**Kick-off: palm-sized toy robot on wheels, steered from a wrist remote**

Our customer is a supermarket chain that sells toys under its own label. It wants a small robot character for the gift season, 200,000 a year, and reopens the price every year. This is a cheap toy: cost counts in every piece and every minute of assembly.

**What it does**
- It drives forward and back, turns, and spins on the spot.
- It follows a broad black felt-pen line on white paper.
- It obeys a remote worn on the wrist, another team's device that sends 38 kHz infrared bursts at 940 nm. The child may stand on any side.
- Its eyes light green, blue, red and yellow.
- It is white and orange, with a big head and arms that stay where a child puts them. Its look calls for two big wheels at its sides.

**Targets**
- Fits a gift box 130 mm wide, 75 mm deep and 125 mm high inside.
- At most 120 g with cells.
- At least 0.12 m/s on a table with part-used cells, and it climbs a paper or plastic mat 1 mm thick.
- 6 V from LR44 button cells, which the chain packs with all its small toys. One hour of play from a set.

**Safety (ISO 8124-1, from three years)**
- No hand or side part comes off under a 70 N pull.
- A fall from 0.85 m (as in EN 71-1) onto a hard floor frees no cell.
- The cell compartment opens only with a tool, and its fastener stays on the toy or its cover.
- Fingers and hair cannot get into the running drive.

**Our shop**
We mould plastics and assemble by hand. Our presses mould one colour at a time, and there is no soldering on the final line. Boards and leads come in finished.

---

## What the brief asks of the structure

Three cases size the robot.

- **The mat edge.** I budget 88 g, or 0.86 N, with about 85% on the driven wheels. A 17.5 mm tyre climbing 1 mm has a lever of √(8.75² − 7.75²) = 4.1 mm. Each wheel needs 0.37 N × 4.1 mm = 1.5 mN m.
- **The 70 N pull.** It is eighty times the robot's weight, so it sets how arms and side parts are held.
- **The cells.** LR44s are weak: I assume 5 ohm each. The motors must live on tens of milliamps.

## Where wheels, cells and motors go

| Choice | Taken | Alternative, and why it loses |
|---|---|---|
| Driven wheels | Two 17 mm tyres hidden under the base, 44 mm apart; the big side "wheels" are fixed pods | Real 34 mm side wheels can be gripped, so a turning joint on a thin axle would have to hold 70 N |
| Steering | One motor for each wheel | One motor with a wheel that swings in reverse is cheaper, but cannot correct its course along a line |
| Front support | 6.4 mm roller | A fixed skid saves roller and pin, but butts against the mat's edge |
| Cells | One row in the back of the head | In the base they would lower the centre of mass by about 6 mm, but take the floor between the gearboxes, where board and switch lie |

## Staying upright with a heavy head

I estimate the centre of mass at 47 mm high and 4 mm ahead of the axle. The roller is 26.5 mm ahead of the axle and carries 4/26.5 = 15% of the weight. It lifts above 9.81 × 4/47 = 0.83 m/s², so the controller ramps each start over 0.2 s, which is 0.7 m/s². If the robot does rock back, a nub 17 mm behind the axle catches it. It is drawn 1.3 mm off the floor, but the stretched tyres lift the axle by 0.25 mm, so it catches at about 5.3°. The centre of mass has then moved back 38.5 × sin 5.3° = 3.6 of its 4 mm. That is too close to show that the robot falls forward again: before release the centre of mass must be measured and the nub lowered to suit.

## Drive: three stages, no fewer

The motors are 7 × 16 mm coreless, 120 ohm, 12,000 rpm free at 6 V. Diode and logic leave 5.1 V. With both motors stalled, each gives 0.148 mN m.

Three spur stages, 9:30, 9:30 and 9:28, give 34.6:1. At an assumed 60% efficiency:

- Peak at the wheel: 0.148 × 0.6 × 34.6 = 3.1 mN m, against 1.5 needed.
- Running at 0.07 mN m, the motor turns at about 5,400 rpm and the wheel at 155 rpm: 0.14 m/s.
- On part-used cells at 1.3 V each, 4.3 V are left and the motor stalls at 0.125 mN m. It then runs at 12,000 × 4.3/6 × (1 − 0.07/0.125) = 3,800 rpm: 0.10 m/s, too slow. Before release the motors need a faster winding of lower resistance, to be worked out for such cells once their resistance, which rises above 5 ohm with use, is measured; it draws more current and asks for a longer start ramp.

Two stages (10.4:1, about 71%) would give 1.1 mN m and stop at the mat. A fourth 9:30 stage would hold the robot to about 0.08 m/s even unloaded.

Module 0.4 leaves 0.9 mm between the pinion's roots and its 1 mm bore. The compound gears run on 1 mm steel pins, and a 1.5 mm half axle carries the wheel. With the whole robot on one tyre, the 1.2 mm hub seat sees about 10 MPa.

The gear cases are 20.6 mm apart, too little for two motors end to end. Each motor therefore leans 35° off the gear line, in opposite directions. The motors lie side by side with 1.9 mm between their cans.

The output gears dip into the floor plate, so closed troughs in the plate cover them from below.

## Arms that hold a pose and take a pull

Each arm has a 10 mm ball at the shoulder and an 8.5 mm ball at the elbow. An O-ring squeezed 20% grips each one. An arm of about 3 g needs under 1 mN m; I expect 20 at the shoulder and 10 at the elbow, to be tested.

The balls sit between halves that close round them, so nothing is snapped in. The shoulder's mouth is 8.8 mm across at its narrowest, the elbow's 7.8 mm. A 70 N pull along the forearm bends the 6.4 mm shoulder stem to about 16 MPa with the elbow straight and 29 MPa with it tilted fully down, against some 40 for ABS.

O-rings and stems pry the torso apart. Two screws above the neck and a cemented 3 mm peg under each shoulder hold it shut.

## Pods

A stub with four hooks enters a notch in the body's flank and is trapped when the torso closes. The hooks are 20 mm wide in all and 1.8 mm thick. If they share 70 N evenly they see about 10 MPa, even when they bite at their tips.

## Line, remote and eyes

An infrared emitter sits between two phototransistors 10.6 mm apart, each down its own tube and 3.9 mm above the paper. The remote's receiver looks up through a dark window in the crown, so the child may stand on any side. Coloured LEDs shine through two tubes behind a smoked visor.

## Cells behind a captive screw

Four cells stand on edge in series, 21.6 mm long, between two spring contacts. Ribs 0.5 mm from each end of the row take the blow of a fall before the springs overbend. The door hooks in with two toes and closes with one M2 screw. Undone, its 3 mm of thread spin in the 4 mm between nut and door, and the door's tapped hole keeps it.

## Pieces

At 200,000 a year every plastic piece pays for a mould. One colour a shot means that each colour is a piece of its own.

| Pieces | Material | Process | What it asks of the shape |
|---|---|---|---|
| Head, torso, base, chassis, pods and inserts, ears, door | ABS | Injection moulding | Walls mostly of 1 to 1.6 mm, draft |
| Arm halves | ABS | Injection moulding; shoulders cemented, forearms welded by ultrasound | Split through the balls' centres |
| Gear case, lid | ABS | Injection moulding | Shafts parallel to the draw |
| Visor, crown window | Tinted PC | Injection moulding | Visor pegs staked, window trapped in the seam |
| Gears, hubs, roller | Acetal | Injection moulding | Gates of gears and hubs sunk or off running faces |
| Tyres | Natural rubber | Compression moulding | Stretched 0.6 mm over the hub |
| Half axles | C10C steel | Cold heading | Stepped and knurled |
| Cell contacts | Phosphor bronze, nickel plated | Stamping | One width of strip |
| Two boards | FR4 | Etched, placed, soldered | Sockets for every lead |

Bought: motors, switch, infrared parts, plugs and sockets, O-rings, pins, cells, 24 tapping screws, door screw and nut.

## Wiring and assembly

Two leads run from the cells to the light board, a seven-core ribbon goes down the neck, and two leads reach each motor. All plug into the boards. None enters an arm, and an oval neck stops the head from turning and twisting the ribbon.

1. Roller, base and main board go on the chassis, then both gearboxes.
2. The torso closes round arms, pods and ribbon.
3. The head closes on the neck and traps ears and window.
4. The ribbon is plugged in, the body lowered, and four screws driven from below.
5. Cells and door go in last.

Four screws release the base for service. The cemented torso does not open again.

## Check against the brief

| Target | Verdict |
|---|---|
| Box 130 × 75 × 125 mm | Met before the arms grow: about 114 over the hands as posed and 122 with the arms spread, 62 deep, 110 high |
| 120 g | Met on estimate: 88 g budgeted, perhaps 100 g; weigh first samples |
| 0.12 m/s on part-used cells | Missed by calculation: 0.14 at 1.5 V and 5 ohm a cell, less as their voltage falls, and 0.10 at 1.3 V; still to be tested |
| 1 mm mat | To be tested: the lowest point is 1.2 mm clear and the torque is twice the need, but when the tyres meet the edge the centre of mass lies behind it, so the robot rocks back as it climbs |
| 6 V, LR44 | Met: 4 × 1.5 V |
| One hour of play | To be tested: 150 mAh / 60 mA is 2.5 h on paper, but button cells give less at this drain, and the faster winding will draw more |
| 70 N pull | Missed for a pull square to the forearm against the arm's stops, where the elbow's stem yields at 21 N and the shoulder's at 29 N. Along the forearm and on the pods, their glued inserts and the ears to be tested; a tug on a pod may open the torso seam by about 0.6 mm, so the seam's new pegs and screws must be sized for that too |
| 0.85 m fall | To be tested |
| Tool and captive fastener | Met: one M2 screw, kept by the door's tapped hole |
| Drive out of reach | Met for the gears: cases and troughs enclose them, with 0.1 mm between case and floor plate; hair round the wheel hubs to be tested |
| Drives both ways, turns, spins | Met: each wheel has its own reversible motor |
| White and orange, two big side wheels | Met in look: the pods are fixed |
| Line, remote range, eye colours, arms that stay put | To be tested |
| Low cost | Not costed: pieces, moulds and assembly minutes must be priced before release |

Weak spots, all still open:

- Pushed sideways against its stop, the 5.2 mm elbow stem yields at 13.8 mm³ × 40 MPa / 26 mm = 21 N on the fingertip. A thicker stem would need a larger ball and forearm. A child could snap the arm, so before release this stem and the shoulder's 6.4 mm stem, which yields at 29 N in the same pull, must grow until both hold 70 N with a fifth to spare, and their balls and sockets with them. The arm can then pry the torso's seam 70/29 = 2.4 times as hard, so the seam's pegs and screws must be sized for that pull, and the width in the box checked again. The model below has neither these changes nor the faster winding yet: it still has the 5.2 mm and 6.4 mm stems, with the balls, sockets, pegs and screws described here, and the 120 ohm motors.
- The high cells leave little reserve against rocking back. On a climb of about 5° the robot sits on its nub. The axle must move back until the centre of mass stays ahead of the mat's edge when the tyres meet it.
- The small gears have little tooth overlap once all play is taken up: the contact ratio falls from about 1.37 to 1.13. Moulding tolerances must still be added to that sum, and the bearings' play cut if it nears 1.

design.py (build123d, millimetres) builds the pieces and their assembly, and ends with product, the parts list, where each made piece names the folder of its shop programs. Its other words: bodies: what moves as one, the first standing still; joins: how the copies of a body hold; joints: a tree, each at 0 in the pose drawn; after: joints that move first; holds_by: the pair that keeps a setting, or hand, or load; couples: gears, screws, belts and cables; rolls: how it runs on the floor; cables: drawn only; order: each copy with the way it comes from, and how far; show: about six seconds of the product at work; along: threaded on before the wire is fixed; yearly: how many are made in a year; spec: the ratings, loads, sizes and flows of such a product; turn: leaves its place by turning; drives: what moves each axis; tools: tool points with their payload. Part 1 of 3:

FILE: design.py
"""A palm-sized toy robot on two hidden drive wheels. It follows a drawn line, or obeys its infrared wrist remote. It faces -y; +x is its left."""

import math
from functools import cache

from build123d import *


FRONT, REAR = -1, 1
LEFT, RIGHT = 1, -1
DRAFT, LEAST_DRAFT = 0.7, 0.55  # degrees
GAP = 0.1  # a side between mouldings that nest, and on the diameter of glued seats
PLAY, GEAR_PLAY = 0.2, 0.1  # on the diameter of the roller and the ball sockets, and of the gear train's bearings
TIGHT = 0.01  # on a shaft's plain diameter; the crests of its knurl, which bite 0.1 a side, are left off
RIB, LEAD_IN = 1.2, 0.2
SCREW_D, SCREW_L, LONG_SCREW_L = 2, 6, 8  # tapping screws
PILOT_D, CLEAR_D, BOSS_D, WELL_D = 1.6, 2.2, 4, 4.2  # and their holes, bosses and wells

# Head: a superellipsoid. Levels are heights above its bare surface.
HEAD_Z, HEAD_X, HEAD_UP, HEAD_DOWN = 76.2, 35.1, 31.3, 21.8
HEAD_Y = {FRONT: 28.4, REAR: 27.3}
FULL_PLAN, FULL_UP, FULL_DOWN = 2.1, 2.1, 3.0
PLATE, CREST, CREST_FADE = 0.6, 2.5, 1.2  # the crest is about half that much lower at its ends
HEAD_WALL, CREST_WALL = 1, 1.4
# Reliefs: half width, degrees from the face up over the crown, corner radius
CREST_PLAN = [(10.2, 45, 0.8), (10.2, 110, 20), (9, 131, 3.5)]
CREST_HOLLOW = [(8.8, 51, 1), (8.8, 110, 20), (7.8, 127, 2.5)]
TOP_CHANNEL = [(19.8, 28, 1), (19.8, 116, 12), (15.5, 137, 5)]
CHIN_CHANNEL = [(18.4, -6, 1), (18.4, -29, 12), (19.8, -48, 12), (19.8, -143, 2)]
# The visor's edge seen from the front, (x, z): brow, corner, side, chin
VISOR_BROW = [(0, 96.5), (11, 96.1), (20, 95.1), (26, 93.8)]
VISOR_CORNER = [(26, 93.8), (27.9, 93.1), (29.1, 91.6)]
VISOR_SIDE = [(29.1, 91.6), (31, 87.4), (32, 82.8), (30.8, 78), (27.5, 74.1), (23.2, 71), (21.2, 69.5), (20, 67.9)]
VISOR_CHIN = [(0, 66.4), (10.3, 66.8), (20, 67.9)]
VISOR_T, KEY_W, KEY_Z = 1.2, 4.4, 66.5
EYE_X, EYE_Z, EYE_D = 15.5, 83.2, 13
STAKES = [(7.5, 93.3, 17.5), (8.5, 69.6, 23)]  # x, z and depth of each pair's seat
STAKE_D, STAKE_HEAD_D, STAKE_HEAD_H = 1.8, 3, 1
HEAD_SCREWS, HEAD_SCREW_Y = [(22.6, 93.2), (24.8, 64.8)], 5
LIP_T, LIP_H, LIP_RUNS = 0.7, 0.8, [(33, 48), (-36, -12)]
EAR_X, EAR_Z, EAR_LEAN = 37, 82.9, 10.5
EAR_FACE_D, EAR_FOOT_D, EAR_H, EAR_DISH_D, EAR_DISH = 12.8, 17.2, 3.5, 8.2, 0.7
EAR_NECK_D, EAR_FLANGE_D = 12, 14.6
CROWN_D, CROWN_H = 10.6, 1.5
CROWN_NECK_D, CROWN_FLANGE_D = 7.6, 10
GROOVE, FLANGE = 1.4, 1.1  # on the ears, the crown window and the neck
HEIGHT = HEAD_Z + HEAD_UP + CREST
DOOR_W, DOOR_LOW, DOOR_TOP, DOOR_T, TAB_W, TAB_Z = 35.4, 65.6, 83.6, 1.4, 10, 86.2
DOOR_WELL_D, NAIL_GAP = 4.6, 1.1  # a finger nail gets under the tab
DOOR_SCREW_Y, NUT_Y, NUT_AF, NUT_H = 24.6, 19.4, 4, 1.6  # ISO 4032 M2
DOOR_SCREW_L, WAIST_D, WAIST_L = 8, 1.5, 5  # undone, its 3 of thread spin free in the 4 between nut and door
TAB_Y = DOOR_SCREW_Y - RIB
NUT_BOSS_D, NUT_RIM_D, NUT_LIP_D, NUT_LIP_T = 6.6, 4.8, 2.6, 0.7  # the rim's bore as moulded, and as staked over the nut
TOE_X, TOE_W, TOE_Y, TOE_L, TOE_T, DOOR_GAP = 6, 7, 23.4, 1.8, 1.6, 0.3
CELL_D, CELL_H, CELLS = 11.6, 5.4, 4  # IEC LR44, on edge in one row
BAY_W, BAY_H, BAY_Z, BAY_Y = 31, 12.2, 75, 13.4
CELL_Y = BAY_Y + CELL_D / 2
CELL_ROOM, CELL_STOP_Y, CELL_STOP_Z, CELL_LEAD_IN = 0.5, 23, 3.2, 2.6  # the row floats that far each way, to ribs above and below the contacts
CONTACT_T, CONTACT_W, CONTACT_X, CONTACT_Y = 0.4, 4.4, 7.5, 6.2
CONTACT_R, CONTACT_LEAN, NOSE_R, NOSE_TURN, NOSE_L, TAIL_L = 1.3, 5, 1.5, 55, 3.6, 5.6  # the flared tip leads the last cell in
WIRE_HOLE_D, WIRE_HOLE_X, WINDOW_X, WINDOW_W = 1, CONTACT_X - TAIL_L + 1.3, CELLS * CELL_H / 2 + 1.9, 4.8
LEAD_D, FORK_Y, FORK_Z = 0.6, 7.5, 80  # 30 AWG, and the fork that grips the cells' leads
BOARD_T = 1
LIGHT_W, LIGHT_H, LIGHT_Y, LIGHT_SCREW_X, MAST_W, MAST_TOP = 41, 16, -15, 4.2, 9, 103
PAD_D, HARNESS_PADS, CELL_PADS = 0.7, (7, -6), (2, 5.5)  # each socket's poles and height on the board
RECEIVER, LENS_R, LEG_Z, LEG_PITCH, LEG_HOLE_D, SHELF_Z = (5, 7, 2.8), 2, 1.2, 2.54, 0.8, 100.2  # TSOP38238

# Torso: ellipses that shrink from belt to collar along a parabola
BELT_Z, BELT_X, BELT_Y = 15.4, 30.3, 30.5
COLLAR_Z, COLLAR_X, COLLAR_Y = 55, 19.9, 13.8
TORSO_WALL = 1.4
BELT_RISE = {FRONT: 8, REAR: 1}  # degrees
NOTCH_X, NOTCH_Z, NOTCH_SLOPE = 8, 17.4, 32
SADDLE_Z, SADDLE_R = 50.6, 50
NECK_X, NECK_Y = 16.3, 14
NECK_TOP, NECK_GROOVE, NECK_WALL = 57, 1.6, 3.7  # the wall at the top, before the groove
VEE = [(18.3, 55.3, 0.5), (15.9, 47, 30), (5.1, 28.2, 6.5)]  # half width, z, corner radius
PANEL = 0.5
BADGE_Z, BADGE_D, BADGE_RING_D, TICK_Z, TICK_L, TICK_W = 39.4, 9.2, 11.2, 32.2, 3, 0.6
BACK_PANEL = [(0, 45.6, 30), (17, 52, 0.5), (16.3, 43.3, 5), (10.5, 40.5, 14)]
TRIANGLE_X, TRIANGLE_Z, TRIANGLE_W, TRIANGLE_H = 9.6, 42.9, 5.6, 4.8
HUMP_Z, HUMP = 20.2, [(31, 2.4), (30.6, 11.5), (26.2, 16), (20.5, 19.3)]  # x and radius
HORN_X, HORN_W, HORN_TOP, HORN_SCREW_Z, HORN_PEG_Z = 14.9, 4.2, 67.2, 62.2, 65.4  # inside the head
HORN_L = {FRONT: 6.4, REAR: 3.2}
PEG_D, PEG_L = 1.6, 2
SEAM_PEG_X, SEAM_PEG_Z, SEAM_PEG_D, SEAM_PEG_L = 23.4, 34, 3, 5  # one under each shoulder, cemented into a blind socket
SEAM_BOSS_D, SEAM_SOCKET_L = {FRONT: 3.4, REAR: 5}, 8.5
PILLAR_X, PILLAR_Y, PILLAR_Z = 9.5, 21, 19.8

# Base and chassis
BASE_ROWS = [(4, 28.4, 28.6), (6.4, 29.5, 30), (9.2, 30.1, 30.7), (12, 30.4, 31), (15, 30.5, 31.15), (18, 30.6, 31.25), (21, 30.7, 31.35)]  # z, half width, front
BASE_WALL = 1.4
BASE_Z, BASE_R = BASE_ROWS[0][:2]
BEVEL, BEVEL_X = 3.2, 24  # the slope that fades out along the belt
TAB_TURNS, TAB_TOP = (45, 150), 20  # degrees from the front
OVALS, OVAL_DEEP = [(0, 8.1, 5.4, 6.6), (-8.3, 7.6, 3.9, 5.7), (8.3, 7.6, 3.9, 5.7)], 0.5  # x, z, width, height
FLOOR_Z = 2.6
ROLLER_Y, ROLLER_W, LUG_W, LUG_Z = -20.5, 3.8, 2.9, 1.3
ROLLER_D, ROLLER_PIN, GUSSET_TOP = 6.4, (1.5, 8), 13
NUB_Y, NUB_Z = 23, 1.3  # the robot leans 4 degrees before this nub catches it, and rights itself
MAIN_W, MAIN_L, MAIN_Z, TONGUE_W, TONGUE_Y, WING_W, WING_L = 19, 34, 9.2, 10, 25, 31, 7.4
MAIN_SCREWS = [(0, -2.4), (0, 21.5)]
SWITCH_Y, SWITCH, SWITCH_PITCH, SWITCH_THROW, KNOB = 12.5, (8.6, 3.6, 3.6), 2.5, 2, (1.5, 1.5, 4)  # SS12D00
SWITCH_HOLE_D, SWITCH_WINDOW, DISH, DISH_Z = 0.8, (4.6, 2.2), (16, 10), 4.4  # the dish takes a fingertip
SOCKET_PITCH, SOCKET_W, SOCKET_H, PLUG_H, SOCKET_AHEAD, SOCKET_PIN = 1.5, 3.5, 4.5, 5.7, 0.45, (0.5, 2.7)  # JST ZH, its body ahead of its pins
SOCKETS = {"head": (0, -7.6, HARNESS_PADS[0]), "left": (-12, -12.8, 2), "right": (12, -12.8, 2)}  # x, y, poles
# The line sensor, which watch the line's two edges, each down a tube of its own
SENSOR_Y, SENSOR_PITCH, TUBE_D, TUBE_WALL = -13, 5.3, 4.2, 1
LAMP_D, LAMP_H, LAMP_FLANGE = 3, 5.3, (3.8, 1)  # T-1 package

# Pods: dummy wheels that are fixed and hang clear of the floor
POD_Z, POD_D, POD_IN, POD_OUT, POD_WALL = 18.2, 34, 31.3, 41.9, 1.5
BAND_W, BAND_H, FLARE_H, TREAD = 4.6, 16.4, 27, 0.6
HOOD = [(16.9, 41), (14.5, 43), (12, 44.3), (6, 45), (0, 45.2)]  # radius and x
INSERT_D, INSERT_TOP, INSERT_X, BROW_R = 28.2, 6, 43.3, 64
INSERT_PEGS = [(-8, -8), (8, -8)]
STUB, STUB_TOP, INSERT_SEAT = 10, 3, 41  # the stub's top lies low, so that the insert hides the upper hook's window
HOOK_L, HOOK_T, CRUSH = 1.6, 1.8, 0.03  # hooks inside and ribs outside pinch the body's wall
HOOKS = [(0, STUB / 2, 5.6), (180, STUB / 2, 5.6), (90, STUB_TOP, 4.4), (270, STUB / 2, 4.4)]  # way, root and width; the last one catches the base
POD_RIB_X, POD_RIB_T, POD_RIB_L = 3.5, 1, 7

# Arms. The shoulder lies along x from its ball's centre, the forearm along x from the elbow's.
SHOULDER_X, SHOULDER_Z, SHOULDER_RISE = 20.6, 45.7, 22
ARM_TWIST, SHOULDER_TURN, SHOULDER_LIFT = 33, (-85, 155), (-9, 12)  # the arm turns and rises until it meets the head, and sinks to the pod
SHOULDER_STEM_D, ELBOW_STEM_D, STEM_R, SHOULDER_R = 6.4, 5.2, 0.6, 0.5
SHOULDER_BALL_D, BALL_WALL, ELBOW_BALL_D, SHOULDER_TILT, ELBOW_TILT = 10, 1.8, 8.5, 20, 25
STOP_D, STOP_L, MOUTH_SPARE = 7.5, 5.2, 1  # a cone on the elbow's ball stops it in this bore, a degree before the stem would meet the thin mouth
SHOULDER_RING, ELBOW_RING, SQUEEZE, RING_BACK = (9.5, 1.5), (8, 1), 0.2, 0.4  # O-rings, bore and cord, just behind each ball's middle
CRADLE_W, CRADLE_BACK = 14.6, 2.5
DOME_AT, DOME = (9.3, -1.1), [(7.1, 0), (7, 1.3), (6.8, 2.6), (6.4, 3.8), (5.7, 4.5), (5.2, 5.6), (4.4, 6.6), (2.8, 7.4), (0, 7.7)]  # radius and half length
WEDGE_AT, WEDGE_ANGLES = (8.2, -5.3), (26, 114)
ELBOW_AT, ELBOW_BEND = (16, -7.1), 55
# The forearm's sections: x, underside, top, half thickness
CUFF = [(-2.9, -5, 5, 5), (-1.6, -5.6, 5.7, 5.6), (0.3, -6.2, 6.6, 6.2), (2.6, -6.3, 7.5, 6.5), (5.4, -6.2, 8.3, 6.8), (8.2, -6.3, 8.8, 7), (11, -6.6, 9, 7.1), (13.6, -7, 8.9, 7.1)]
CUFF_START, CUFF_END, CUFF_SLANT, CUFF_BEVEL, CUFF_R = -2.6, 8.2, 26, 1.3, 0.6
SLEEVE = [(1.5, -5.6, 5.6, 5), (4.8, -5.6, 7.1, 5.8), (8, -5.6, 7.9, 6.3), (11, -6, 8.1, 6.5), (13.3, -6.5, 7.7, 6.5), (14.9, -6.2, 7, 6), (15.8, -4.9, 5.7, 5), (16.3, -3.3, 4.1, 3.7)]
HAND, HAND_Y = [(15.7, 4), (17.2, 5.6), (19.6, 5.2), (21.8, 3.2), (22.8, 0)], 0.4  # x and radius
FOREARM_HOLLOW, HOLLOW_Y = [(6.6, 0), (6.9, 4.5), (13.5, 5.3), (15.1, 2.8), (16.7, 2.8), (18, 3.8), (20.4, 2.6), (21.3, 0)], 0.8
DIMPLE_X, DIMPLE_D, DIMPLE_Z, DIMPLE_LEAN = 2.2, 3.6, 6.05, 7
ARM_WALL, STEM_WALL = 1.4, 2.2  # the thicker one carries the stems

# Drive. The left gearbox is drawn with z along its axle, x to the rear and y up; the right one is the same, turned round.
TYRE_X, TYRE_W = 22, 2.4
AXLE_Y = 6  # 4 behind the centre of mass, so that the roller stays down
TYRE_D, TYRE_R, TYRE_BORE, STRETCH, HUB_FLANGE, BARB_Z = 17, 0.6, 13, 0.6, 0.85, 1.7
TYRE_SLOT = (TYRE_W + 1.7, TYRE_D + STRETCH - 1.2)  # in the floor; on its hub the tyre grows by its stretch
GATE_AT, GATE_WELL_D, GATE_SINK = 2.8, 2.2, 0.5  # a gear wheel's pin gate lies in a well, so that its stub stays under the face
AXLE_D, AXLE_L, AXLE_END, AXLE_IN = 1.5, 11.8, 0.2, 11.2
HUB_SEAT_D = 1.2  # with its knurl it passes freely through output gear and lid
MODULE = 0.4  # a finer pinion has too thin a wall round its bore
PINION, WHEEL, OUTPUT, SHIFT, BACKLASH = 9, 30, 28, 0.35, 0.1  # 34.6 : 1 and 0.14 m/s
TOPPING = 0.02  # off the wheels' tips, so that the mould fills them
WHEEL_W, PINION_W, OUTPUT_W, PIN = 1.4, 2.6, 2, (1, 8)
END_PLAY, WHEEL_GAP, TOOTH_ROOM, GUARD_T = 0.15, 0.85, 0.35, 0.9  # at each end of a gear, between the two wheels, and round the output gear in its guard
CASE_IN, CASE_OUT, CASE_T, CASE_HALF = 10.3, 18.4, 1.3, 8.3
MOTOR_D, MOTOR_L, SHAFT_D, SHAFT_L, MOTOR_LEAN, SLEEVE_L = 7, 16, 1, 4, 35, 6
LID_SCREW_X, FOOT_X, FOOT_Y, FOOT_Z, FOOT_T, FOOT_RIM = 8.1, 15.9, 12.6, 10, 2.2, 2.3
AXLE_Z = TYRE_D / 2
SECOND_AT = Vector(0, MODULE * (PINION + OUTPUT) / 2)
FIRST_AT = SECOND_AT + Vector(0, MODULE * (PINION + WHEEL) / 2)
MOTOR_AT = FIRST_AT + Vector(0, MODULE * (PINION + WHEEL) / 2).rotate(Axis.Z, -MOTOR_LEAN)
SECOND_Z = CASE_OUT - END_PLAY - PINION_W - WHEEL_W
FIRST_Z = SECOND_Z - WHEEL_GAP - WHEEL_W
OUTPUT_Z = CASE_OUT - END_PLAY - OUTPUT_W
HUB_Z = TYRE_X - TYRE_W / 2
LID_SCREWS = [(s * LID_SCREW_X, (FIRST_AT.Y + SECOND_AT.Y) / 2) for s in (1, -1)]
FEET = [(hand * FOOT_X, AXLE_Y + side * FOOT_Y) for side in (FRONT, REAR) for hand in (LEFT, RIGHT)]
RATIO = (WHEEL / PINION) ** 2 * OUTPUT / PINION

BASE_UP = (Align.CENTER, Align.CENTER, Align.MIN)
TOP_DOWN = (Align.CENTER, Align.CENTER, Align.MAX)
FAR = 60


def tan(degrees):
    return math.tan(math.radians(degrees))


def both(points):
    """Each point and its mirror image in x."""
    return [(s * p[0], *p[1:]) for p in points for s in (1, -1)]


def seam(side, depth=0):
    """A plane along the seam that looks into that half; its y is the robot's z."""
    return Plane((0, side * depth, 0), x_dir=(-side, 0, 0), z_dir=(0, side, 0))


def half(solid, side):
    return solid & seam(side).location * Solid.make_box(2 * FAR, 3 * FAR, FAR, Plane((-FAR, -FAR, 0)))


def before(plane, depth, lean=0):
    """What lies short of that depth behind a plane, whose face leans by so many degrees toward the plane's x."""
    return plane.offset(depth).location * Rot(0, lean, 0) * Solid.make_box(2 * FAR, 2 * FAR, 12, Plane((-FAR, -FAR, -12)))


def tube(radii, plane, start, end):
    rim = Edge.make_circle(radii[0]) if radii[0] == radii[1] else Edge.make_ellipse(*radii)
    return plane.offset(start).location * Solid.extrude(Face(Wire([rim])), (0, 0, end - start))


def along_y(x, y, z, side):
    return Plane((x, y, z), x_dir=(0, 0, 1), z_dir=(0, side, 0))


def post(d, length, plane, draft=DRAFT):
    """A round post or hole that is d across on the plane and grows along its normal by the draft."""
    return Solid.make_cone(d / 2, d / 2 + length * tan(draft), length, plane) if draft else Solid.make_cylinder(d / 2, length, plane)


def pilot(depth, plane):
    """The cored hole for a tapping screw."""
    return post(PILOT_D + 0.05, depth, plane, -LEAST_DRAFT)


def turned(*runs, axis=Axis.Z, angle=360):
    """A body of revolution about z from (radius, z), or about x from (x, radius). A point is a corner, a list of points a smooth curve."""
    place = lambda p: Vector(0, *p) if axis == Axis.Z else Vector(*p, 0)
    runs = [[place(p) for p in (run if isinstance(run, list) else [run])] for run in runs]
    lines = [Edge.make_line(a[-1], b[0]) for a, b in zip(runs, runs[1:] + runs[:1]) if a[-1] != b[0]]
    return Solid.revolve(Face(Wire(lines + [Edge.make_spline(run) for run in runs if len(run) > 1])), angle, axis)


def peg(d, length, plane, draft=0):
    """A peg with a lead-in; a short one is straight."""
    tip = d / 2 - (length - 0.3) * tan(draft)
    return plane.location * turned((0, 0), (d / 2, 0), (tip, length - 0.3), (tip - 0.3, length), (0, length))


def oval(z, wide, deep, side, full=2):
    """A level superellipse; deep is its depth on that side, and it closes on the other."""
    points = []
    for k in range(24):
        c, s = math.sin(k * math.pi / 12), -side * math.cos(k * math.pi / 12)
        r = (abs(c) ** full + abs(s) ** full) ** (-1 / full)
        points.append(Vector(wide * r * c, deep * r * s, z))
    return Wire([Edge.make_spline(points, periodic=True, parameters=list(range(25)))])


def rounded(corners):
    """An outline that is symmetric in x, from the (x, y, radius) of its right half's corners."""
    ring = corners + [(-x, y, r) for x, y, r in corners[::-1] if x]
    with BuildSketch() as outline:
        Polygon(*[(x, y) for x, y, _ in ring], align=None)
        for x, y, r in ring:
            fillet(outline.vertices().sort_by_distance((x, y, 0))[0], r)
    return outline.face().outer_wire()


def plug(rims, inside, outside):
    """A solid between two apexes through closed rims, each a list of runs of points."""
    wires = [Wire([Edge.make_spline(run[:-1] + after[:1], parameters=list(range(len(run)))) for run, after in zip(runs, runs[1:] + runs[:1])]) for runs in rims]
    return Solid.make_loft([Vertex(*inside), *wires, Vertex(*outside)], ruled=True)


def relief(outline, lay, low, high, inside, outside):
    """A plug with sloping sides through a curved skin. lay puts a point of the outline on a level; low and high are (level, widening)."""
    middle, rims = outline.center(CenterOf.BOUNDING_BOX), []
    edges = outline.order_edges()
    turn = 1 if (edges[0].position_at(0.5) - middle).cross(edges[0].tangent_at(0.5)).Z > 0 else -1
    for level, wider in (low, high):
        runs = []
        for edge in edges:
            count = 4 + int(edge.length / 3)
            spots = [edge.position_at(k / count) + edge.tangent_at(k / count).cross(Vector(0, 0, turn * wider)) for k in range(count + 1)]
            runs.append([lay(p.X, p.Y, level) for p in spots])
        rims.append(runs)
    return plug(rims, inside, outside)


# ---------------------------------------------------------------- head


def head_radii(level, side, upper, fade):
    return HEAD_X + level, HEAD_Y[side] + level - fade, (HEAD_UP if upper else HEAD_DOWN) + level, FULL_UP if upper else FULL_DOWN


def on_head(start, way, level, fade=0):
    """Where a ray from inside the head reaches that level."""
    near, far = 0, FAR
    for _ in range(40):
        x, y, z = point = Vector(start) + Vector(way) * (near + far) / 2
        wide, deep, high, full = head_radii(level, FRONT if y < 0 else REAR, z > HEAD_Z, fade)
        beyond = (abs(x / wide) ** FULL_PLAN + abs(y / deep) ** FULL_PLAN) ** (full / FULL_PLAN) + abs((z - HEAD_Z) / high) ** full > 1
        near, far = (near, (near + far) / 2) if beyond else ((near + far) / 2, far)
    return point


@cache
def head_skin(level, side, fade=0):
    sections = []
    for degrees in range(-74, 87, 8):
        wide, deep, high, full = head_radii(level, side, degrees > 0, fade)
        c, s = math.cos(math.radians(degrees)), math.sin(math.radians(degrees))
        r = (c**full + abs(s) ** full) ** (-1 / full)
        sections.append(oval(HEAD_Z + high * r * s, wide * r * c, deep * r * c, side, FULL_PLAN))
    return half(Solid.make_loft(sections), side)


def head_relief(plan, low, high, fade=0):
    """A plug whose outline runs over the head, where two degrees are about a millimetre."""
    way = lambda degrees: Vector(0, -1, 0).rotate(Axis.X, -degrees)
    lay = lambda x, arc, level: on_head((x, 0, HEAD_Z), way(2 * arc), level, fade * (level > 0))
    centre, out = Vector(0, 0, HEAD_Z), way((plan[0][1] + plan[-1][1]) / 2)
    return relief(rounded([(x, degrees / 2, r) for x, degrees, r in plan]), lay, low, high, centre + out * 2, centre + out * 4 * FAR)


def visor_cone(back):
    """The cone from the head's centre through the visor's edge; shifting it back widens it."""
    centre, other = Vector(0, 0, HEAD_Z), lambda run: [(-x, z) for x, z in run[::-1]]
    runs = [other(VISOR_BROW) + VISOR_BROW[1:], VISOR_CORNER, VISOR_SIDE, VISOR_CHIN[::-1] + other(VISOR_CHIN)[-2::-1], other(VISOR_SIDE), other(VISOR_CORNER)]
    rim = Wire([Edge.make_spline([centre + (on_head((x, 0, z), (0, -1, 0), 0) - centre) * 1.2 for x, z in run]) for run in runs])
    return Solid.make_loft([Vertex(*centre), rim, Vertex(0, -4 * FAR, HEAD_Z)], ruled=True).translate((0, back, 0))


def visor_key(wider):
    """The land for the visor's gate, which also centres it at the chin."""
    back = on_head((0, 0, KEY_Z + 0.5), (0, -1, 0), -VISOR_T).Y + 2 * wider
    return Solid.make_box(KEY_W + 2 * wider, 3, 1, Plane((-KEY_W / 2 - wider, back - 3, KEY_Z - wider)))


def ear_plane(hand):
    """The ear's face, looking into the head."""
    return Plane((hand * EAR_X, 0, EAR_Z), x_dir=(0, 1, 0), z_dir=Vector(-hand, 0, -tan(EAR_LEAN)))


CROWN_PLANE = Plane((0, 0, HEIGHT), x_dir=(0, 1, 0), z_dir=(0, 0, -1))
NECK_PLANE = Plane((0, 0, SADDLE_Z), x_dir=(0, 1, 0), z_dir=(0, 0, 1))
NECK_H = NECK_TOP - SADDLE_Z
NECK, NECK_WAIST = (NECK_Y, NECK_X), (NECK_Y - NECK_GROOVE, NECK_X - NECK_GROOVE)
# What the head's seam traps: its plane, the depth of its seat, the radii of its body and of its groove
SEATS = [
    *[(ear_plane(hand), EAR_H, (EAR_FOOT_D / 2,) * 2, (EAR_NECK_D / 2,) * 2) for hand in (LEFT, RIGHT)],
    (CROWN_PLANE, CROWN_H, (CROWN_D / 2,) * 2, (CROWN_NECK_D / 2,) * 2),
    (NECK_PLANE, NECK_H, NECK, NECK_WAIST),
]


@cache
def head_outside(side):
    with BuildPart() as head:
        add(head_skin(PLATE, side))
        for plan in (TOP_CHANNEL, CHIN_CHANNEL):
            add(head_relief(plan, (-0.3, -0.4), (PLATE + 0.3, 1.2)) - head_skin(0, side), mode=Mode.SUBTRACT)
        add(head_relief(CREST_PLAN, (-0.5, 1.8), (CREST + 0.5, -0.3), CREST_FADE) & head_skin(CREST, side, CREST_FADE))
        for plane, deep, body, groove in SEATS:
            add(tube([r + GAP for r in body], plane, -1, deep + 1) & before(plane, deep + GAP, side * DRAFT), mode=Mode.SUBTRACT)
    return head.part


@cache
def head_inside(side):
    with BuildPart() as room:
        add(head_skin(-HEAD_WALL, side))
        add(head_relief(CREST_HOLLOW, (-HEAD_WALL - 0.6, 1.8), (CREST - 1, -0.3), CREST_FADE) & head_skin(CREST - CREST_WALL, side, CREST_FADE))
        for plane, deep, body, groove in SEATS:
            add(before(plane, deep + GROOVE - GAP, -side * DRAFT), mode=Mode.SUBTRACT)
    return room.part


def seat_holes():
    return [tube([r + GAP for r in groove], plane, 0, deep + GROOVE + 0.5) for plane, deep, body, groove in SEATS]


def lips(low, high, longer, height):
    """Strips on the seam between two levels, where neither an ear nor a channel lies."""
    strips = []
    for hand, start, end in [(hand, *run) for hand in (LEFT, RIGHT) for run in LIP_RUNS]:
        turns = [math.radians(start - longer + (end - start + 2 * longer) * k / 4) for k in range(5)]
        inner, outer = ([on_head((0, 0, HEAD_Z), (hand * math.cos(t), 0, math.sin(t)), level) for t in turns] for level in (low, high))
        rim = Wire([Edge.make_spline(inner), Edge.make_line(inner[-1], outer[-1]), Edge.make_spline(outer[::-1]), Edge.make_line(outer[0], inner[0])])
        strips.append(Solid.extrude(Face(rim), (0, height, 0)))
    return strips


FACE = -VISOR_T - GAP  # the level of the sunken face behind the visor
SEAT = PLATE - DOOR_T - GAP  # and of the door's seat
BOSS_Y = HEAD_SCREW_Y - RIB


def head_posts():
    """The screw bosses, which reach from the front shell across the seam."""
    return [post(BOSS_D, 26, along_y(x, BOSS_Y, z, FRONT), LEAST_DRAFT) for x, z in both(HEAD_SCREWS)]


def make_head_front():
    with BuildPart() as room:
        add(head_inside(FRONT))
        add(visor_cone(2.2) - head_skin(FACE - HEAD_WALL, FRONT), mode=Mode.SUBTRACT)
        # light tubes, which also bear the light board, its bosses and the visor's
        tubes = [post(EYE_D + 2 * HEAD_WALL, 16, along_y(x, LIGHT_Y, z, FRONT)) for x, z in both([(EYE_X, EYE_Z)])]
        bosses = [post(BOSS_D, 16, along_y(x, LIGHT_Y, z, FRONT)) for x, z in both([(LIGHT_SCREW_X, EYE_Z)])]
        stakes = [post(BOSS_D, 8, along_y(x, -deep, z, FRONT)) for x, z, deep in both(STAKES)]
        add([*tubes, *bosses, *stakes, *head_posts()], mode=Mode.SUBTRACT)
    with BuildPart() as shell:
        add(head_outside(FRONT))
        add(visor_cone(-0.3) - head_skin(FACE, FRONT), mode=Mode.SUBTRACT)
        add(visor_key(GAP), mode=Mode.SUBTRACT)
        add(room.part, mode=Mode.SUBTRACT)
        add([*(half(p, REAR) for p in head_posts()), *lips(GAP - HEAD_WALL, GAP - HEAD_WALL + LIP_T, 0, LIP_H)])
        eyes = [post(EYE_D, 17, along_y(x, LIGHT_Y + 1, z, FRONT)) for x, z in both([(EYE_X, EYE_Z)])]
        stakes = [post(STAKE_D + GAP, 9, along_y(x, 1 - deep, z, FRONT)) for x, z, deep in both(STAKES)]
        pilots = [pilot(12, along_y(x, BOSS_Y, z, FRONT)) for x, z in both(HEAD_SCREWS)]
        pilots += [pilot(8, along_y(x, LIGHT_Y, z, FRONT)) for x, z in both([(LIGHT_SCREW_X, EYE_Z)])]
        add([*seat_holes(), *eyes, *stakes, *pilots], mode=Mode.SUBTRACT)
    return shell.part


def door_prism(wider, higher=0):
    """The door's outline with its tab, from within the bay out through the back."""
    with BuildPart() as prism:
        with BuildSketch(seam(REAR, 17)):
            with Locations((0, (DOOR_LOW + DOOR_TOP) / 2)):
                RectangleRounded(DOOR_W + 2 * wider, DOOR_TOP - DOOR_LOW + 2 * wider, 0.8 + wider)
            with Locations((0, TAB_Z - TAB_W / 2 + higher)):
                SlotCenterToCenter(TAB_W, TAB_W + 2 * wider, rotation=90)
        extrude(amount=14)
    return prism.part


def bay(wider):
    with BuildPart() as box:
        with BuildSketch(seam(REAR, BAY_Y - wider)):
            with Locations((0, BAY_Z)):
                RectangleRounded(BAY_W + 2 * wider, BAY_H + 2 * wider, 0.6 + wider)
        extrude(amount=18, taper=-DRAFT)
    return box.part


def nut_boss():
    """It stands on the bay's upper wall."""
    with BuildPart() as boss:
        with BuildSketch(seam(REAR, NUT_Y - NUT_H)):
            with Locations((0, TAB_Z)):
                Circle(NUT_BOSS_D / 2)
                Rectangle(NUT_AF + RIB, TAB_Z - BAY_Z - BAY_H / 2 - RIB / 2, align=(Align.CENTER, Align.MAX))
        extrude(amount=TAB_Y - NUT_Y + NUT_H, taper=-DRAFT)
    return boss.part


def nut_rim(staked):
    bore = NUT_LIP_D if staked else NUT_RIM_D
    high = NUT_LIP_T * (NUT_BOSS_D**2 - NUT_LIP_D**2) / (NUT_BOSS_D**2 - bore**2)
    return along_y(0, NUT_Y - NUT_H, TAB_Z, FRONT).location * turned((bore / 2, 0), (NUT_BOSS_D / 2, 0), (NUT_BOSS_D / 2, high), (bore / 2, high))


def head_ribs():
    """The shelf that steadies the infrared receiver, and the fork for the cells' leads."""
    with BuildPart() as ribs:
        with BuildSketch(seam(REAR, 2 * GAP)):
            with Locations((0, SHELF_Z - 2 * GAP)):
                Rectangle(RECEIVER[0] - 1, HEAD_WALL, align=(Align.CENTER, Align.MAX))
        extrude(amount=22, taper=-LEAST_DRAFT)
        chamfer(ribs.edges().group_by(Axis.Y)[0].sort_by(Axis.Z)[-1], 0.4)
        with BuildSketch(seam(REAR, FORK_Y)):
            with Locations(*both([(LEAD_D + RIB / 2, FORK_Z)])):
                Rectangle(RIB - GAP, 2 * RIB)
        extrude(amount=BAY_Y - FORK_Y - RIB / 2, taper=-LEAST_DRAFT)
    return ribs.solids()


def cell_stops():
    """In a fall they take the cells' blow before a contact is bent too far; their slopes lie behind its flare."""
    face, wall = CELLS * CELL_H / 2 + CELL_ROOM, (BAY_W + RIB) / 2
    with BuildPart() as ribs:
        with BuildSketch(seam(REAR, BAY_Y)):
            with Locations(*both([((face + wall) / 2, BAY_Z + way * CELL_STOP_Z) for way in (1, -1)])):
                Rectangle(wall - face, RIB)
        extrude(amount=CELL_STOP_Y - BAY_Y, taper=LEAST_DRAFT)
        chamfer(ribs.edges().group_by(Axis.Y)[-1].filter_by(lambda edge: abs(edge.center().X) < face + RIB), CELL_LEAD_IN)
    return ribs.solids()


def make_head_rear(staked=True):
    """As fitted the rim of the nut's pocket is staked over the nut; it is moulded straight."""
    tab_boss = DOOR_WELL_D + 2 * RIB + 2 * DOOR_GAP + 0.2
    with BuildPart() as room:
        add(head_inside(REAR))
        add(door_prism(RIB + DOOR_GAP, NAIL_GAP) - head_skin(SEAT - HEAD_WALL, REAR), mode=Mode.SUBTRACT)
        wells = [post(WELL_D + 2 * HEAD_WALL, 22, along_y(x, BOSS_Y, z, REAR), 1) for x, z in both(HEAD_SCREWS)]
        add([bay(RIB), *wells], mode=Mode.SUBTRACT)
        add(post(tab_boss + 2 * RIB + 0.4, 8, along_y(0, TAB_Y - RIB, TAB_Z, REAR)), mode=Mode.SUBTRACT)
        add([nut_boss(), *head_ribs()], mode=Mode.SUBTRACT)
        add([post(BOSS_D, 7, along_y(x, CONTACT_Y, z, REAR)) for x, z in both([(CONTACT_X, BAY_Z)])], mode=Mode.SUBTRACT)
    with BuildPart() as shell:
        add(head_outside(REAR))
        add(door_prism(DOOR_GAP, NAIL_GAP) - head_skin(SEAT, REAR), mode=Mode.SUBTRACT)
        add(room.part, mode=Mode.SUBTRACT)
        wells = [post(WELL_D, 20, along_y(x, HEAD_SCREW_Y, z, REAR), 1) for x, z in both(HEAD_SCREWS)]
        rebates = lips(-HEAD_WALL - 0.3, 2 * GAP - HEAD_WALL + LIP_T, 0.4, LIP_H + GAP)
        add([bay(0), post(tab_boss, 8, along_y(0, TAB_Y, TAB_Z, REAR)), *wells, *rebates, *seat_holes()], mode=Mode.SUBTRACT)
        holes = [post(CLEAR_D, 3, along_y(x, BOSS_Y - 1, z, REAR), 0) for x, z in both(HEAD_SCREWS)]
        holes += [pilot(6.3, along_y(x, CONTACT_Y, z, REAR)) for x, z in both([(CONTACT_X, BAY_Z)])]
        # the funnel in which the door screw's thread runs free
        add([post(CLEAR_D, 6, along_y(0, NUT_Y - 1, TAB_Z, REAR), 8), *holes], mode=Mode.SUBTRACT)
        # the nut's pocket, the windows for the contacts, and the catches for the door's toes
        with BuildSketch(seam(REAR, NUT_Y)):
            with Locations((0, TAB_Z)):
                RegularPolygon((NUT_AF + GAP) / 2, 6, major_radius=False)
        extrude(amount=-3, mode=Mode.SUBTRACT)
        add(nut_rim(staked))
        add(cell_stops())
        fillet(shell.edges(Select.NEW).filter_by(lambda edge: abs(edge.center().X) > BAY_W / 2 and edge.length > 2 * RIB), RIB / 2)
        with Locations(*both([(WINDOW_X, BAY_Y - RIB / 2, BAY_Z)])):
            Box(WINDOW_W, RIB + 1, CONTACT_W + 2 * GAP, mode=Mode.SUBTRACT)
        with BuildSketch(*[Plane.YZ.offset(x) for x in (TOE_X, -TOE_X)]):
            catch, edge, low, deep = TOE_Y + GAP, DOOR_LOW - DOOR_GAP, DOOR_LOW - TOE_L - 0.4, TOE_Y - TOE_T - 0.6
            Polygon((deep, low), (catch, low), (catch, edge), (catch + 4, edge), (catch + 4, BAY_Z), (deep, BAY_Z), align=None)
        extrude(amount=TOE_W / 2 + 2 * GAP, both=True, mode=Mode.SUBTRACT)
    return shell.part


def make_cell_door(tapped=True):
    """Its hole is tapped M2, so that the waisted screw stays in it; it is moulded at the core size."""
    with BuildPart() as toes:  # they hook behind the shell
        with BuildSketch(*[Plane.YZ.offset(x) for x in (TOE_X, -TOE_X)]) as outline:
            low, top, back = DOOR_LOW - TOE_L, DOOR_LOW + TOE_T, TOE_Y - TOE_T
            Polygon((back, low), (TOE_Y - 0.3, low), (TOE_Y, low + 0.3), (TOE_Y, DOOR_LOW), (TOE_Y + 4, DOOR_LOW), (TOE_Y + 4, top), (back, top), align=None)
            for corner, r in (((TOE_Y, DOOR_LOW), DOOR_GAP), ((back, top), TOE_T)):
                fillet(outline.vertices().sort_by_distance(corner)[0], r)
        extrude(amount=TOE_W / 2, both=True)
    with BuildPart() as door:
        add(door_prism(0) & head_skin(PLATE, REAR))
        add(head_skin(PLATE - DOOR_T, REAR), mode=Mode.SUBTRACT)
        add(post(DOOR_WELL_D + 2 * RIB + 0.2, 4, along_y(0, TAB_Y, TAB_Z, REAR)) & head_skin(PLATE - DOOR_T / 2, REAR))
        add(post(DOOR_WELL_D, 5, along_y(0, DOOR_SCREW_Y, TAB_Z, REAR), 2), mode=Mode.SUBTRACT)
        add(post(SCREW_D if tapped else PILOT_D, 3, along_y(0, TAB_Y - 1, TAB_Z, REAR), 0), mode=Mode.SUBTRACT)
        # a rib that keeps the cells down
        add(Solid.make_box(CELLS * CELL_H - 2, 4, RIB, Plane((1 - CELLS * CELL_H / 2, CELL_Y + CELL_D / 2 + DOOR_GAP, BAY_Z - RIB / 2))) & head_skin(PLATE - DOOR_T / 2, REAR))
        add([toe & head_skin(PLATE - DOOR_T / 2, REAR) for toe in toes.solids()])
    return door.part


def make_visor(staked=True):
    """As fitted its four pegs are staked into heads; it is moulded with them straight."""
    with BuildPart() as visor:
        add([visor_cone(-0.5), visor_key(0)])
        add(head_skin(0, FRONT), mode=Mode.INTERSECT)
        add(head_skin(-VISOR_T, FRONT), mode=Mode.SUBTRACT)
        for x, z, deep in both(STAKES):
            root = on_head((x, 0, z), (0, -1, 0), -VISOR_T / 2).Y
            tail = 0 if staked else STAKE_HEAD_H * (STAKE_HEAD_D / STAKE_D) ** 2
            add(post(STAKE_D - GAP, tail - deep - root, along_y(x, tail - deep, z, FRONT)))
            if staked:
                add(post(STAKE_HEAD_D - 0.2, STAKE_HEAD_H, along_y(x, -deep, z, REAR), 0))
    return visor.part


def grooved(high, neck_d, flange_d, bore_d, floor):
    """The hidden end of a cap that the seam traps, as corners from its seat to its axis."""
    return [(neck_d / 2, high), (neck_d / 2, high + GROOVE), (flange_d / 2, high + GROOVE + GAP), (flange_d / 2, high + GROOVE + FLANGE), (bore_d / 2 + 0.1, high + GROOVE + FLANGE), (bore_d / 2, floor), (0, floor)]


def make_ear():
    with BuildPart() as ear:
        face = [(0, EAR_DISH), (EAR_DISH_D / 2 - 0.4, EAR_DISH), (EAR_DISH_D / 2, 0), (EAR_FACE_D / 2, 0), (EAR_FOOT_D / 2, EAR_H - 0.6), (EAR_FOOT_D / 2, EAR_H - GAP)]
        add(turned(*face, *grooved(EAR_H, EAR_NECK_D, EAR_FLANGE_D, EAR_NECK_D - 2 * RIB, EAR_DISH + RIB)))
        fillet(ear.edges().filter_by(GeomType.CIRCLE).group_by(Axis.Z)[0], 0.5)
    return ear.part


def make_crown_window():
    with BuildPart() as window:
        dome = [(r, (r / CROWN_D * 2) ** 2 * 0.35) for r in (0, CROWN_D / 6, CROWN_D / 3, CROWN_D / 2)]
        add(turned(dome, (CROWN_D / 2, CROWN_H - GAP / 2), *grooved(CROWN_H, CROWN_NECK_D, CROWN_FLANGE_D, CROWN_NECK_D - 2 * RIB, RIB)))
    return window.part


def contact_path():
    """The strip's middle line: foot, corner, nose and tip, as fitted against the cells."""
    leg, nose_r = Vector(0, 1).rotate(Axis.Z, CONTACT_LEAN), NOSE_R + CONTACT_T / 2
    centre = Vector(CELLS * CELL_H / 2 + CONTACT_T + NOSE_R, CELL_Y)
    nose = centre + leg.rotate(Axis.Z, 90) * nose_r + leg * nose_r * tan(NOSE_TURN / 2)
    corner = nose - leg * (nose.Y - CONTACT_Y + CONTACT_T / 2) / leg.Y
    return Vector(CONTACT_X - TAIL_L, corner.Y), corner, nose, nose + leg.rotate(Axis.Z, -NOSE_TURN) * (NOSE_L + nose_r * tan(NOSE_TURN / 2))


def make_cell_contact():
    path = contact_path()
    with BuildPart() as contact:
        with BuildSketch():
            with BuildLine() as line:
                FilletPolyline(*path, radius=[CONTACT_R + CONTACT_T / 2, NOSE_R + CONTACT_T / 2])
            trace(line_width=CONTACT_T)
        extrude(amount=CONTACT_W / 2, both=True)
        for x, d in ((CONTACT_X, CLEAR_D), (WIRE_HOLE_X, WIRE_HOLE_D)):
            add(post(d, 2, along_y(x, CONTACT_Y - 1, 0, REAR), 0), mode=Mode.SUBTRACT)
    return contact.part


def pads(count, y):
    return [((k - (count - 1) / 2) * SOCKET_PITCH, y) for k in range(count)]


RECEIVER_LEGS = [(k * LEG_PITCH, SHELF_Z + LEG_Z - EYE_Z) for k in (-1, 0, 1)]  # OUT, GND and VS


def make_light_board():
    """A mast carries the infrared receiver up under the crown."""
    with BuildPart() as board:
        with BuildSketch() as outline:
            Rectangle(LIGHT_W, LIGHT_H)
            Rectangle(MAST_W, MAST_TOP - EYE_Z, align=(Align.CENTER, Align.MIN))
            fillet(outline.vertices(), 2)
            with Locations(*both([(LIGHT_SCREW_X, 0)])):
                Circle(CLEAR_D / 2, mode=Mode.SUBTRACT)
            with Locations(*pads(*HARNESS_PADS), *pads(*CELL_PADS)):
                Circle(PAD_D / 2, mode=Mode.SUBTRACT)
            with Locations(*RECEIVER_LEGS):
                Circle(LEG_HOLE_D / 2, mode=Mode.SUBTRACT)
        extrude(amount=BOARD_T)
    return board.part


# ---------------------------------------------------------------- torso


def torso_radii(z, level):
    high = COLLAR_Z - BELT_Z
    u = (z - BELT_Z) / high
    return [belt - (belt - collar) * u * u + level * math.hypot(1, 2 * (belt - collar) * u / high) for belt, collar in ((BELT_X, COLLAR_X), (BELT_Y, COLLAR_Y))]


@cache
def torso_skin(level, side):
    return half(Solid.make_loft([oval(z, *torso_radii(z, level), side) for z in range(12, 58, 5)]), side)


def on_torso(x, z, level, side=FRONT):
    wide, deep = torso_radii(z, level)
    return Vector(x, side * deep * math.sqrt(1 - (x / wide) ** 2), z)


def torso_relief(outline, side, low, high):
    middle = outline.center(CenterOf.BOUNDING_BOX)
    return relief(outline, lambda x, z, level: on_torso(x, z, level, side), low, high, (middle.X, side * 4, middle.Y - 4), (middle.X, side * 4 * FAR, 2 * FAR))


def on_chest(z):
    """The plane that touches the sunken chest panel at that height, looking in."""
    spot, above = on_torso(0, z, -PANEL), on_torso(0, z + 0.1, -PANEL)
    return Plane(spot, x_dir=(1, 0, 0), z_dir=(above - spot).cross(Vector(1, 0, 0)))


def humps(wall):
    """The swellings behind the pods."""
    cap, *flank = [(x - wall, r - wall * (k > 0) / 2.5) for k, (x, r) in enumerate(HUMP)]
    hump = turned((cap[0], 0), cap, flank, (10, flank[-1][1]), (10, 0), axis=Axis.X).rotate(Axis.X, -90).translate((0, 0, HUMP_Z))
    return [hump, hump.rotate(Axis.Z, 180)]


def flank_x(y, z, wall=0):
    """Where a hump's shallow cap lies, at that place from the pod's centre."""
    (top, flat), (rim, r) = HUMP[:2]
    return top - wall - (top - rim) * max(math.hypot(y, POD_Z + z - HUMP_Z) - flat, 0) / (r - wall / 2.5 - flat)


def hook_top(turn, root, wide):
    """A hook's face bites the inside of the wall with one corner."""
    corners = [Vector(root + HOOK_L, way * wide / 2).rotate(Axis.Z, turn) for way in (1, -1)]
    return min(flank_x(corner.X, corner.Y, TORSO_WALL) for corner in corners) + CRUSH

def belt_z(x):
    """The height of the belt's front edge."""
    return min(BELT_Z - on_torso(x, NOTCH_Z, 0).Y * tan(BELT_RISE[FRONT]), NOTCH_Z + max(abs(x) - NOTCH_X, 0) * tan(NOTCH_SLOPE))


def below_belt():
    with BuildPart() as below:
        with BuildSketch(Plane.YZ):
            Polygon((-40, 0), (40, 0), (40, BELT_Z + 40 * tan(BELT_RISE[REAR])), (0, BELT_Z), (-40, BELT_Z + 40 * tan(BELT_RISE[FRONT])), align=None)
        extrude(amount=40, both=True)
        with BuildSketch(Plane.XZ):
            wide = NOTCH_X + 5 / tan(NOTCH_SLOPE)
            Polygon((-NOTCH_X, NOTCH_Z), (NOTCH_X, NOTCH_Z), (wide, NOTCH_Z + 5), (-wide, NOTCH_Z + 5), align=None)
        extrude(amount=41, mode=Mode.SUBTRACT)
    return below.part


def saddle(wall, side):
    """What lies above the shoulders' hollow line."""
    return post(2 * (SADDLE_R + wall), 30, along_y(0, -side, SADDLE_Z + SADDLE_R, side))


def shoulder_plane(hand):
    """Its origin is the shoulder ball's centre, its x the way out through the flank, its y up."""
    return Plane((hand * SHOULDER_X, 0, SHOULDER_Z), x_dir=Vector(hand, 0, tan(SHOULDER_RISE)), z_dir=(0, -hand, 0))


def cradle(hand, side):
    """The block behind the flank that holds half of a shoulder's socket."""
    plane = shoulder_plane(hand)
    with BuildPart() as block:
        with BuildSketch(Plane(plane.origin, x_dir=plane.x_dir, z_dir=(0, side, 0))):
            with Locations((-CRADLE_BACK, 0)):
                Rectangle(CRADLE_BACK + 4, CRADLE_W, align=(Align.MIN, Align.CENTER))
        extrude(amount=22, taper=-DRAFT)
    return block.part


def torso_room(side):
    with BuildPart() as room:
        add(torso_skin(-TORSO_WALL, side))
        add([half(hump, side) for hump in humps(TORSO_WALL)])
        add(saddle(TORSO_WALL, side), mode=Mode.SUBTRACT)
        add([cradle(hand, side) for hand in (LEFT, RIGHT)], mode=Mode.SUBTRACT)
        # ribbed bosses for the pegs that hold the seam shut against the shoulders' rings and stops
        add([post(SEAM_BOSS_D[side], 22, along_y(x, 0, z, side), LEAST_DRAFT) for x, z in both([(SEAM_PEG_X, SEAM_PEG_Z)])], mode=Mode.SUBTRACT)
        with BuildSketch(seam(side)):
            with Locations(*both([((SEAM_PEG_X + BELT_X) / 2, SEAM_PEG_Z)])):
                Rectangle(BELT_X - SEAM_PEG_X, RIB)
        extrude(amount=18, taper=-DRAFT, mode=Mode.SUBTRACT)
        # lugs for the chassis screws
        with BuildSketch(seam(side, PILLAR_Y - 2)):
            with Locations(*both([(PILLAR_X, PILLAR_Z + 0.03)])):
                Rectangle(BOSS_D, SCREW_L + 0.4, align=(Align.CENTER, Align.MIN))
        extrude(amount=12, taper=-DRAFT, mode=Mode.SUBTRACT)
        if side == FRONT:
            add(before(on_chest(BADGE_Z), TORSO_WALL + 0.4), mode=Mode.SUBTRACT)
    return room.part


def neck(side):
    """Neck, groove and flange; the oval keys the head."""
    top, flange = NECK_H + GROOVE, [r - 0.2 for r in NECK]
    with BuildPart() as part:
        add(tube(NECK, NECK_PLANE, -4, NECK_H + 1) & before(NECK_PLANE, NECK_H, side * DRAFT))
        add(tube(NECK_WAIST, NECK_PLANE, 0, top + 0.6))
        add((tube(flange, NECK_PLANE, top - 1, top + 2) & before(NECK_PLANE, top + FLANGE + 0.3, side * DRAFT)) - before(NECK_PLANE, top, -side * DRAFT))
    return half(part.part, side)


def horns(side):
    """They stand on the neck, where two screws draw the torso's halves together round the shoulders."""
    foot = NECK_TOP + GROOVE + 0.4
    with BuildPart() as part:
        with BuildSketch(seam(side)) as outline:
            with Locations(*both([(HORN_X, foot)])):
                Rectangle(HORN_W, HORN_TOP - foot, align=(Align.CENTER, Align.MIN))
            fillet(outline.vertices().group_by(Axis.Y)[-1], 0.8)
        extrude(amount=HORN_L[side], taper=DRAFT)
    return part.solids()


def throat(stem_d, tilt, side, start=0):
    """The cone along +x that a stem sweeps as it tilts; at the shoulder its side is the stem's stop."""
    radius = lambda x: (stem_d + GAP) / 2 / math.cos(math.radians(tilt)) + x * tan(tilt)
    return turned((start, 0), (start, radius(start)), (6, radius(6)), (6, 0), axis=Axis.X).rotate(Axis.X, -90 * side)


def ball_seat(ball_d, stem_d, tilt, cord, side):
    """A socket with play round its ball, a groove for the O-ring that grips the ball, and a mouth along +x."""
    floor, wide = ball_d / 2 + cord * (1 - SQUEEZE), 0.65 * cord
    groove = turned((-wide - 0.3, 0), (-wide, floor), (wide, floor), (wide + 0.3, 0), axis=Axis.X).rotate(Axis.X, -90 * side).translate((-RING_BACK, 0, 0))
    ball = Solid.make_sphere((ball_d + PLAY) / 2).rotate(Axis.Y, 90).rotate(Axis.X, -90 * side)
    return ball.fuse(groove, throat(stem_d, tilt, side))


def torso_half(side, outside):
    with BuildPart() as shell:
        add(outside)
        add([half(hump, side) for hump in humps(0)])
        add(saddle(0, side), mode=Mode.SUBTRACT)
        add(neck(side))
        add(torso_room(side), mode=Mode.SUBTRACT)
        bore = Solid.make_loft([oval(z, NECK_X - wall, NECK_Y - wall, side) for z, wall in ((SADDLE_Z - 3, 1.2), (NECK_TOP + 4, NECK_WALL))])
        add([bore, below_belt()], mode=Mode.SUBTRACT)
        add(horns(side))
        add([shoulder_plane(hand).location * ball_seat(SHOULDER_BALL_D, SHOULDER_STEM_D, SHOULDER_TILT, SHOULDER_RING[1], -hand * side) for hand in (LEFT, RIGHT)], mode=Mode.SUBTRACT)
        add([pilot(SCREW_L - 0.6, Plane((x, y, PILLAR_Z - 0.1))) for x, y in both([(PILLAR_X, side * PILLAR_Y)])], mode=Mode.SUBTRACT)
        # notches for the pods' stubs
        with BuildSketch(seam(side)):
            with Locations(*both([(BELT_X, POD_Z + STUB_TOP + GAP / 2)])):
                Rectangle(6, STUB + 3, align=(Align.CENTER, Align.MAX))
        extrude(amount=STUB / 2 + GAP, taper=DRAFT, mode=Mode.SUBTRACT)
    return shell.part


def make_torso_front():
    with BuildPart() as chest:
        add(torso_skin(0, FRONT))
        add(torso_relief(rounded(VEE), FRONT, (-PANEL - 0.3, -0.3), (0.3, 0.8)) - torso_skin(-PANEL, FRONT), mode=Mode.SUBTRACT)
        inner, outer = BADGE_D / 2, BADGE_RING_D / 2
        add(on_chest(BADGE_Z).location * turned((inner - 0.5, -0.2), (inner + 0.3, 0.9), (outer - 0.3, 0.9), (outer + 0.7, -0.2)), mode=Mode.SUBTRACT)
        with BuildSketch(on_chest(TICK_Z).offset(0.3)):
            SlotOverall(TICK_L, TICK_W, rotation=90)
        extrude(amount=-0.6, taper=-35, mode=Mode.SUBTRACT)
    with BuildPart() as shell:
        add(torso_half(FRONT, chest.part))
        add([peg(PEG_D, PEG_L, along_y(x, 0, z, REAR)) for x, z in both([(HORN_X, HORN_PEG_Z)])])
        add([peg(SEAM_PEG_D, SEAM_PEG_L, along_y(x, 0, z, REAR), LEAST_DRAFT) for x, z in both([(SEAM_PEG_X, SEAM_PEG_Z)])])
        add([pilot(LONG_SCREW_L - HORN_L[REAR] + 0.6, along_y(x, 0, z, FRONT)) for x, z in both([(HORN_X, HORN_SCREW_Z)])], mode=Mode.SUBTRACT)
    return shell.part


def make_torso_rear():
    with BuildPart() as back:
        add(torso_skin(0, REAR))
        add(torso_relief(rounded(BACK_PANEL), REAR, (-0.3, 1), (PANEL + 0.3, -0.3)) & torso_skin(PANEL, REAR))
        triangle = rounded([(0, TRIANGLE_H, 0.5), (TRIANGLE_W / 2, 0, 0.5)])
        for x, z in both([(TRIANGLE_X, TRIANGLE_Z)]):
            add(torso_relief(triangle.translate((x, z, 0)), REAR, (PANEL - 0.3, 0.8), (2 * PANEL + 0.3, -0.3)) & torso_skin(2 * PANEL, REAR))
    with BuildPart() as shell:
        add(torso_half(REAR, back.part))
        holes = both([(HORN_X, HORN_PEG_Z, PEG_D + GAP), (HORN_X, HORN_SCREW_Z, CLEAR_D)])
        add([post(d, HORN_L[REAR], along_y(x, 0, z, REAR), 0) for x, z, d in holes], mode=Mode.SUBTRACT)
        add([post(SEAM_PEG_D + GAP, SEAM_SOCKET_L, along_y(x, 0, z, REAR), -LEAST_DRAFT) for x, z in both([(SEAM_PEG_X, SEAM_PEG_Z)])], mode=Mode.SUBTRACT)
    return shell.part


# ---------------------------------------------------------------- base


def base_skin(level):
    """The base stands a little proud of the torso at the front."""
    rows = [(BASE_Z - 1, BASE_R - 0.5, BASE_R - 0.5), *BASE_ROWS]
    return Solid.make_loft([oval(z, wide + level, (wide + front) / 2 + level, FRONT).translate((0, (wide - front) / 2, 0)) for z, wide, front in rows])


def bevel():
    corner = NOTCH_X + (belt_z(NOTCH_X + 3.2) - NOTCH_Z) / tan(NOTCH_SLOPE)
    stops, rims = [-BEVEL_X, -corner, -NOTCH_X, NOTCH_X, corner, BEVEL_X], []
    for level, drop in ((-0.1, 0), (1.2, BEVEL)):
        spot = lambda x, z: Vector(x, on_torso(x, NOTCH_Z, 0).Y, 0) * (1 + level / BELT_Y) + Vector(0, 0, z)
        edge = lambda x: spot(x, belt_z(x) + 0.2 - drop * min(1, (BEVEL_X - 1 - abs(x)) / (BEVEL_X - 1 - corner)))
        runs = [[edge(a + (b - a) * k / 4) for k in range(5)] for a, b in zip(stops, stops[1:])]
        top = [spot(BEVEL_X * math.cos(k * math.pi / 8), belt_z(BEVEL_X) + 0.2 + 7 * math.sin(k * math.pi / 8)) for k in range(9)]
        rims.append([*runs, [runs[-1][-1], *top[1:]]])
    return plug(rims, (0, -5, 24), (0, -2 * FAR, 16))


def tyre_slots():
    """Through the floor, and through the inner edge of the base where it overhangs them."""
    with BuildSketch() as slots:
        with Locations(*both([(TYRE_X - 0.35, AXLE_Y)])):
            RectangleRounded(*TYRE_SLOT, 1)
    return slots.sketch


def make_base():
    with BuildPart() as tabs:  # they locate the torso
        with BuildSketch(Plane.XY.offset(BASE_Z - 0.5)):
            with Locations(*[Rot(0, 0, s * turn - 90) * Pos(BASE_R - BASE_WALL - 0.1, 0) for turn in TAB_TURNS for s in (1, -1)]):
                Rectangle(4, RIB + 0.3, align=(Align.MIN, Align.CENTER))
        extrude(amount=TAB_TOP - BASE_Z + 0.5, taper=LEAST_DRAFT)
    fingers = both([(ROLLER_W / 2 + 0.4 + LUG_W / 2, ROLLER_Y + 2)])
    with BuildPart() as gussets:  # they carry the roller's load into the front wall
        with BuildSketch(Plane.XY.offset(BASE_Z)):
            with Locations(*fingers):
                Rectangle(RIB + 0.2, 14, align=(Align.CENTER, Align.MAX))
        extrude(amount=GUSSET_TOP - BASE_Z, taper=LEAST_DRAFT)
        split(bisect_by=Plane((0, ROLLER_Y + 1.5, BASE_Z + RIB), z_dir=(0, GUSSET_TOP - BASE_Z - RIB, ROLLER_Y + BELT_Y + 2)), keep=Keep.BOTTOM)
    with BuildPart() as room:
        add(base_skin(-BASE_WALL))
        add(humps(TORSO_WALL))
        add([tabs.part, gussets.part], mode=Mode.SUBTRACT)
        # fingers that keep the roller's pin in its seat
        with Locations(*[(x, y, BASE_Z - 2) for x, y in fingers]):
            Box(LUG_W, 12, 2 + RIB, align=(Align.CENTER, Align.MAX, Align.MIN), mode=Mode.SUBTRACT)
    with BuildPart() as base:
        add(base_skin(0))
        add(humps(0))
        add(below_belt(), mode=Mode.INTERSECT)
        add([bevel(), before(Plane.XY, BASE_Z)], mode=Mode.SUBTRACT)
        for x, z, wide, high in OVALS:
            with BuildSketch(Plane((x, -math.sqrt(BELT_Y**2 - x * x), z), x_dir=(BELT_Y, x, 0), z_dir=(x, -BELT_Y, -0.22 * BELT_Y)).offset(-1.4)):
                SlotOverall(high - 1.4, wide - 1.4, rotation=90)
            add(extrude(amount=2.5, taper=-28, mode=Mode.PRIVATE) - base_skin(-OVAL_DEEP), mode=Mode.SUBTRACT)
        add(room.part, mode=Mode.SUBTRACT)
        extrude(tyre_slots(), amount=AXLE_Z, mode=Mode.SUBTRACT)
        add(tabs.part & post(2 * (BELT_X - TORSO_WALL - 2 * GAP), 10, Plane.XY.offset(BELT_Z - 1), -DRAFT))
        # notches for the pods' stubs, with a lead-in for the lower hook
        with Locations(*both([(BELT_X, 0, POD_Z)])):
            Box(6, STUB + 2 * GAP, STUB, mode=Mode.SUBTRACT)
        with Locations(*both([(hook_top(*HOOKS[-1]) - GAP, 0, POD_Z - STUB / 2)])):
            Box(0.9, HOOKS[-1][2] + 1, 0.9, rotation=(0, 45, 0), mode=Mode.SUBTRACT)
    return base.part
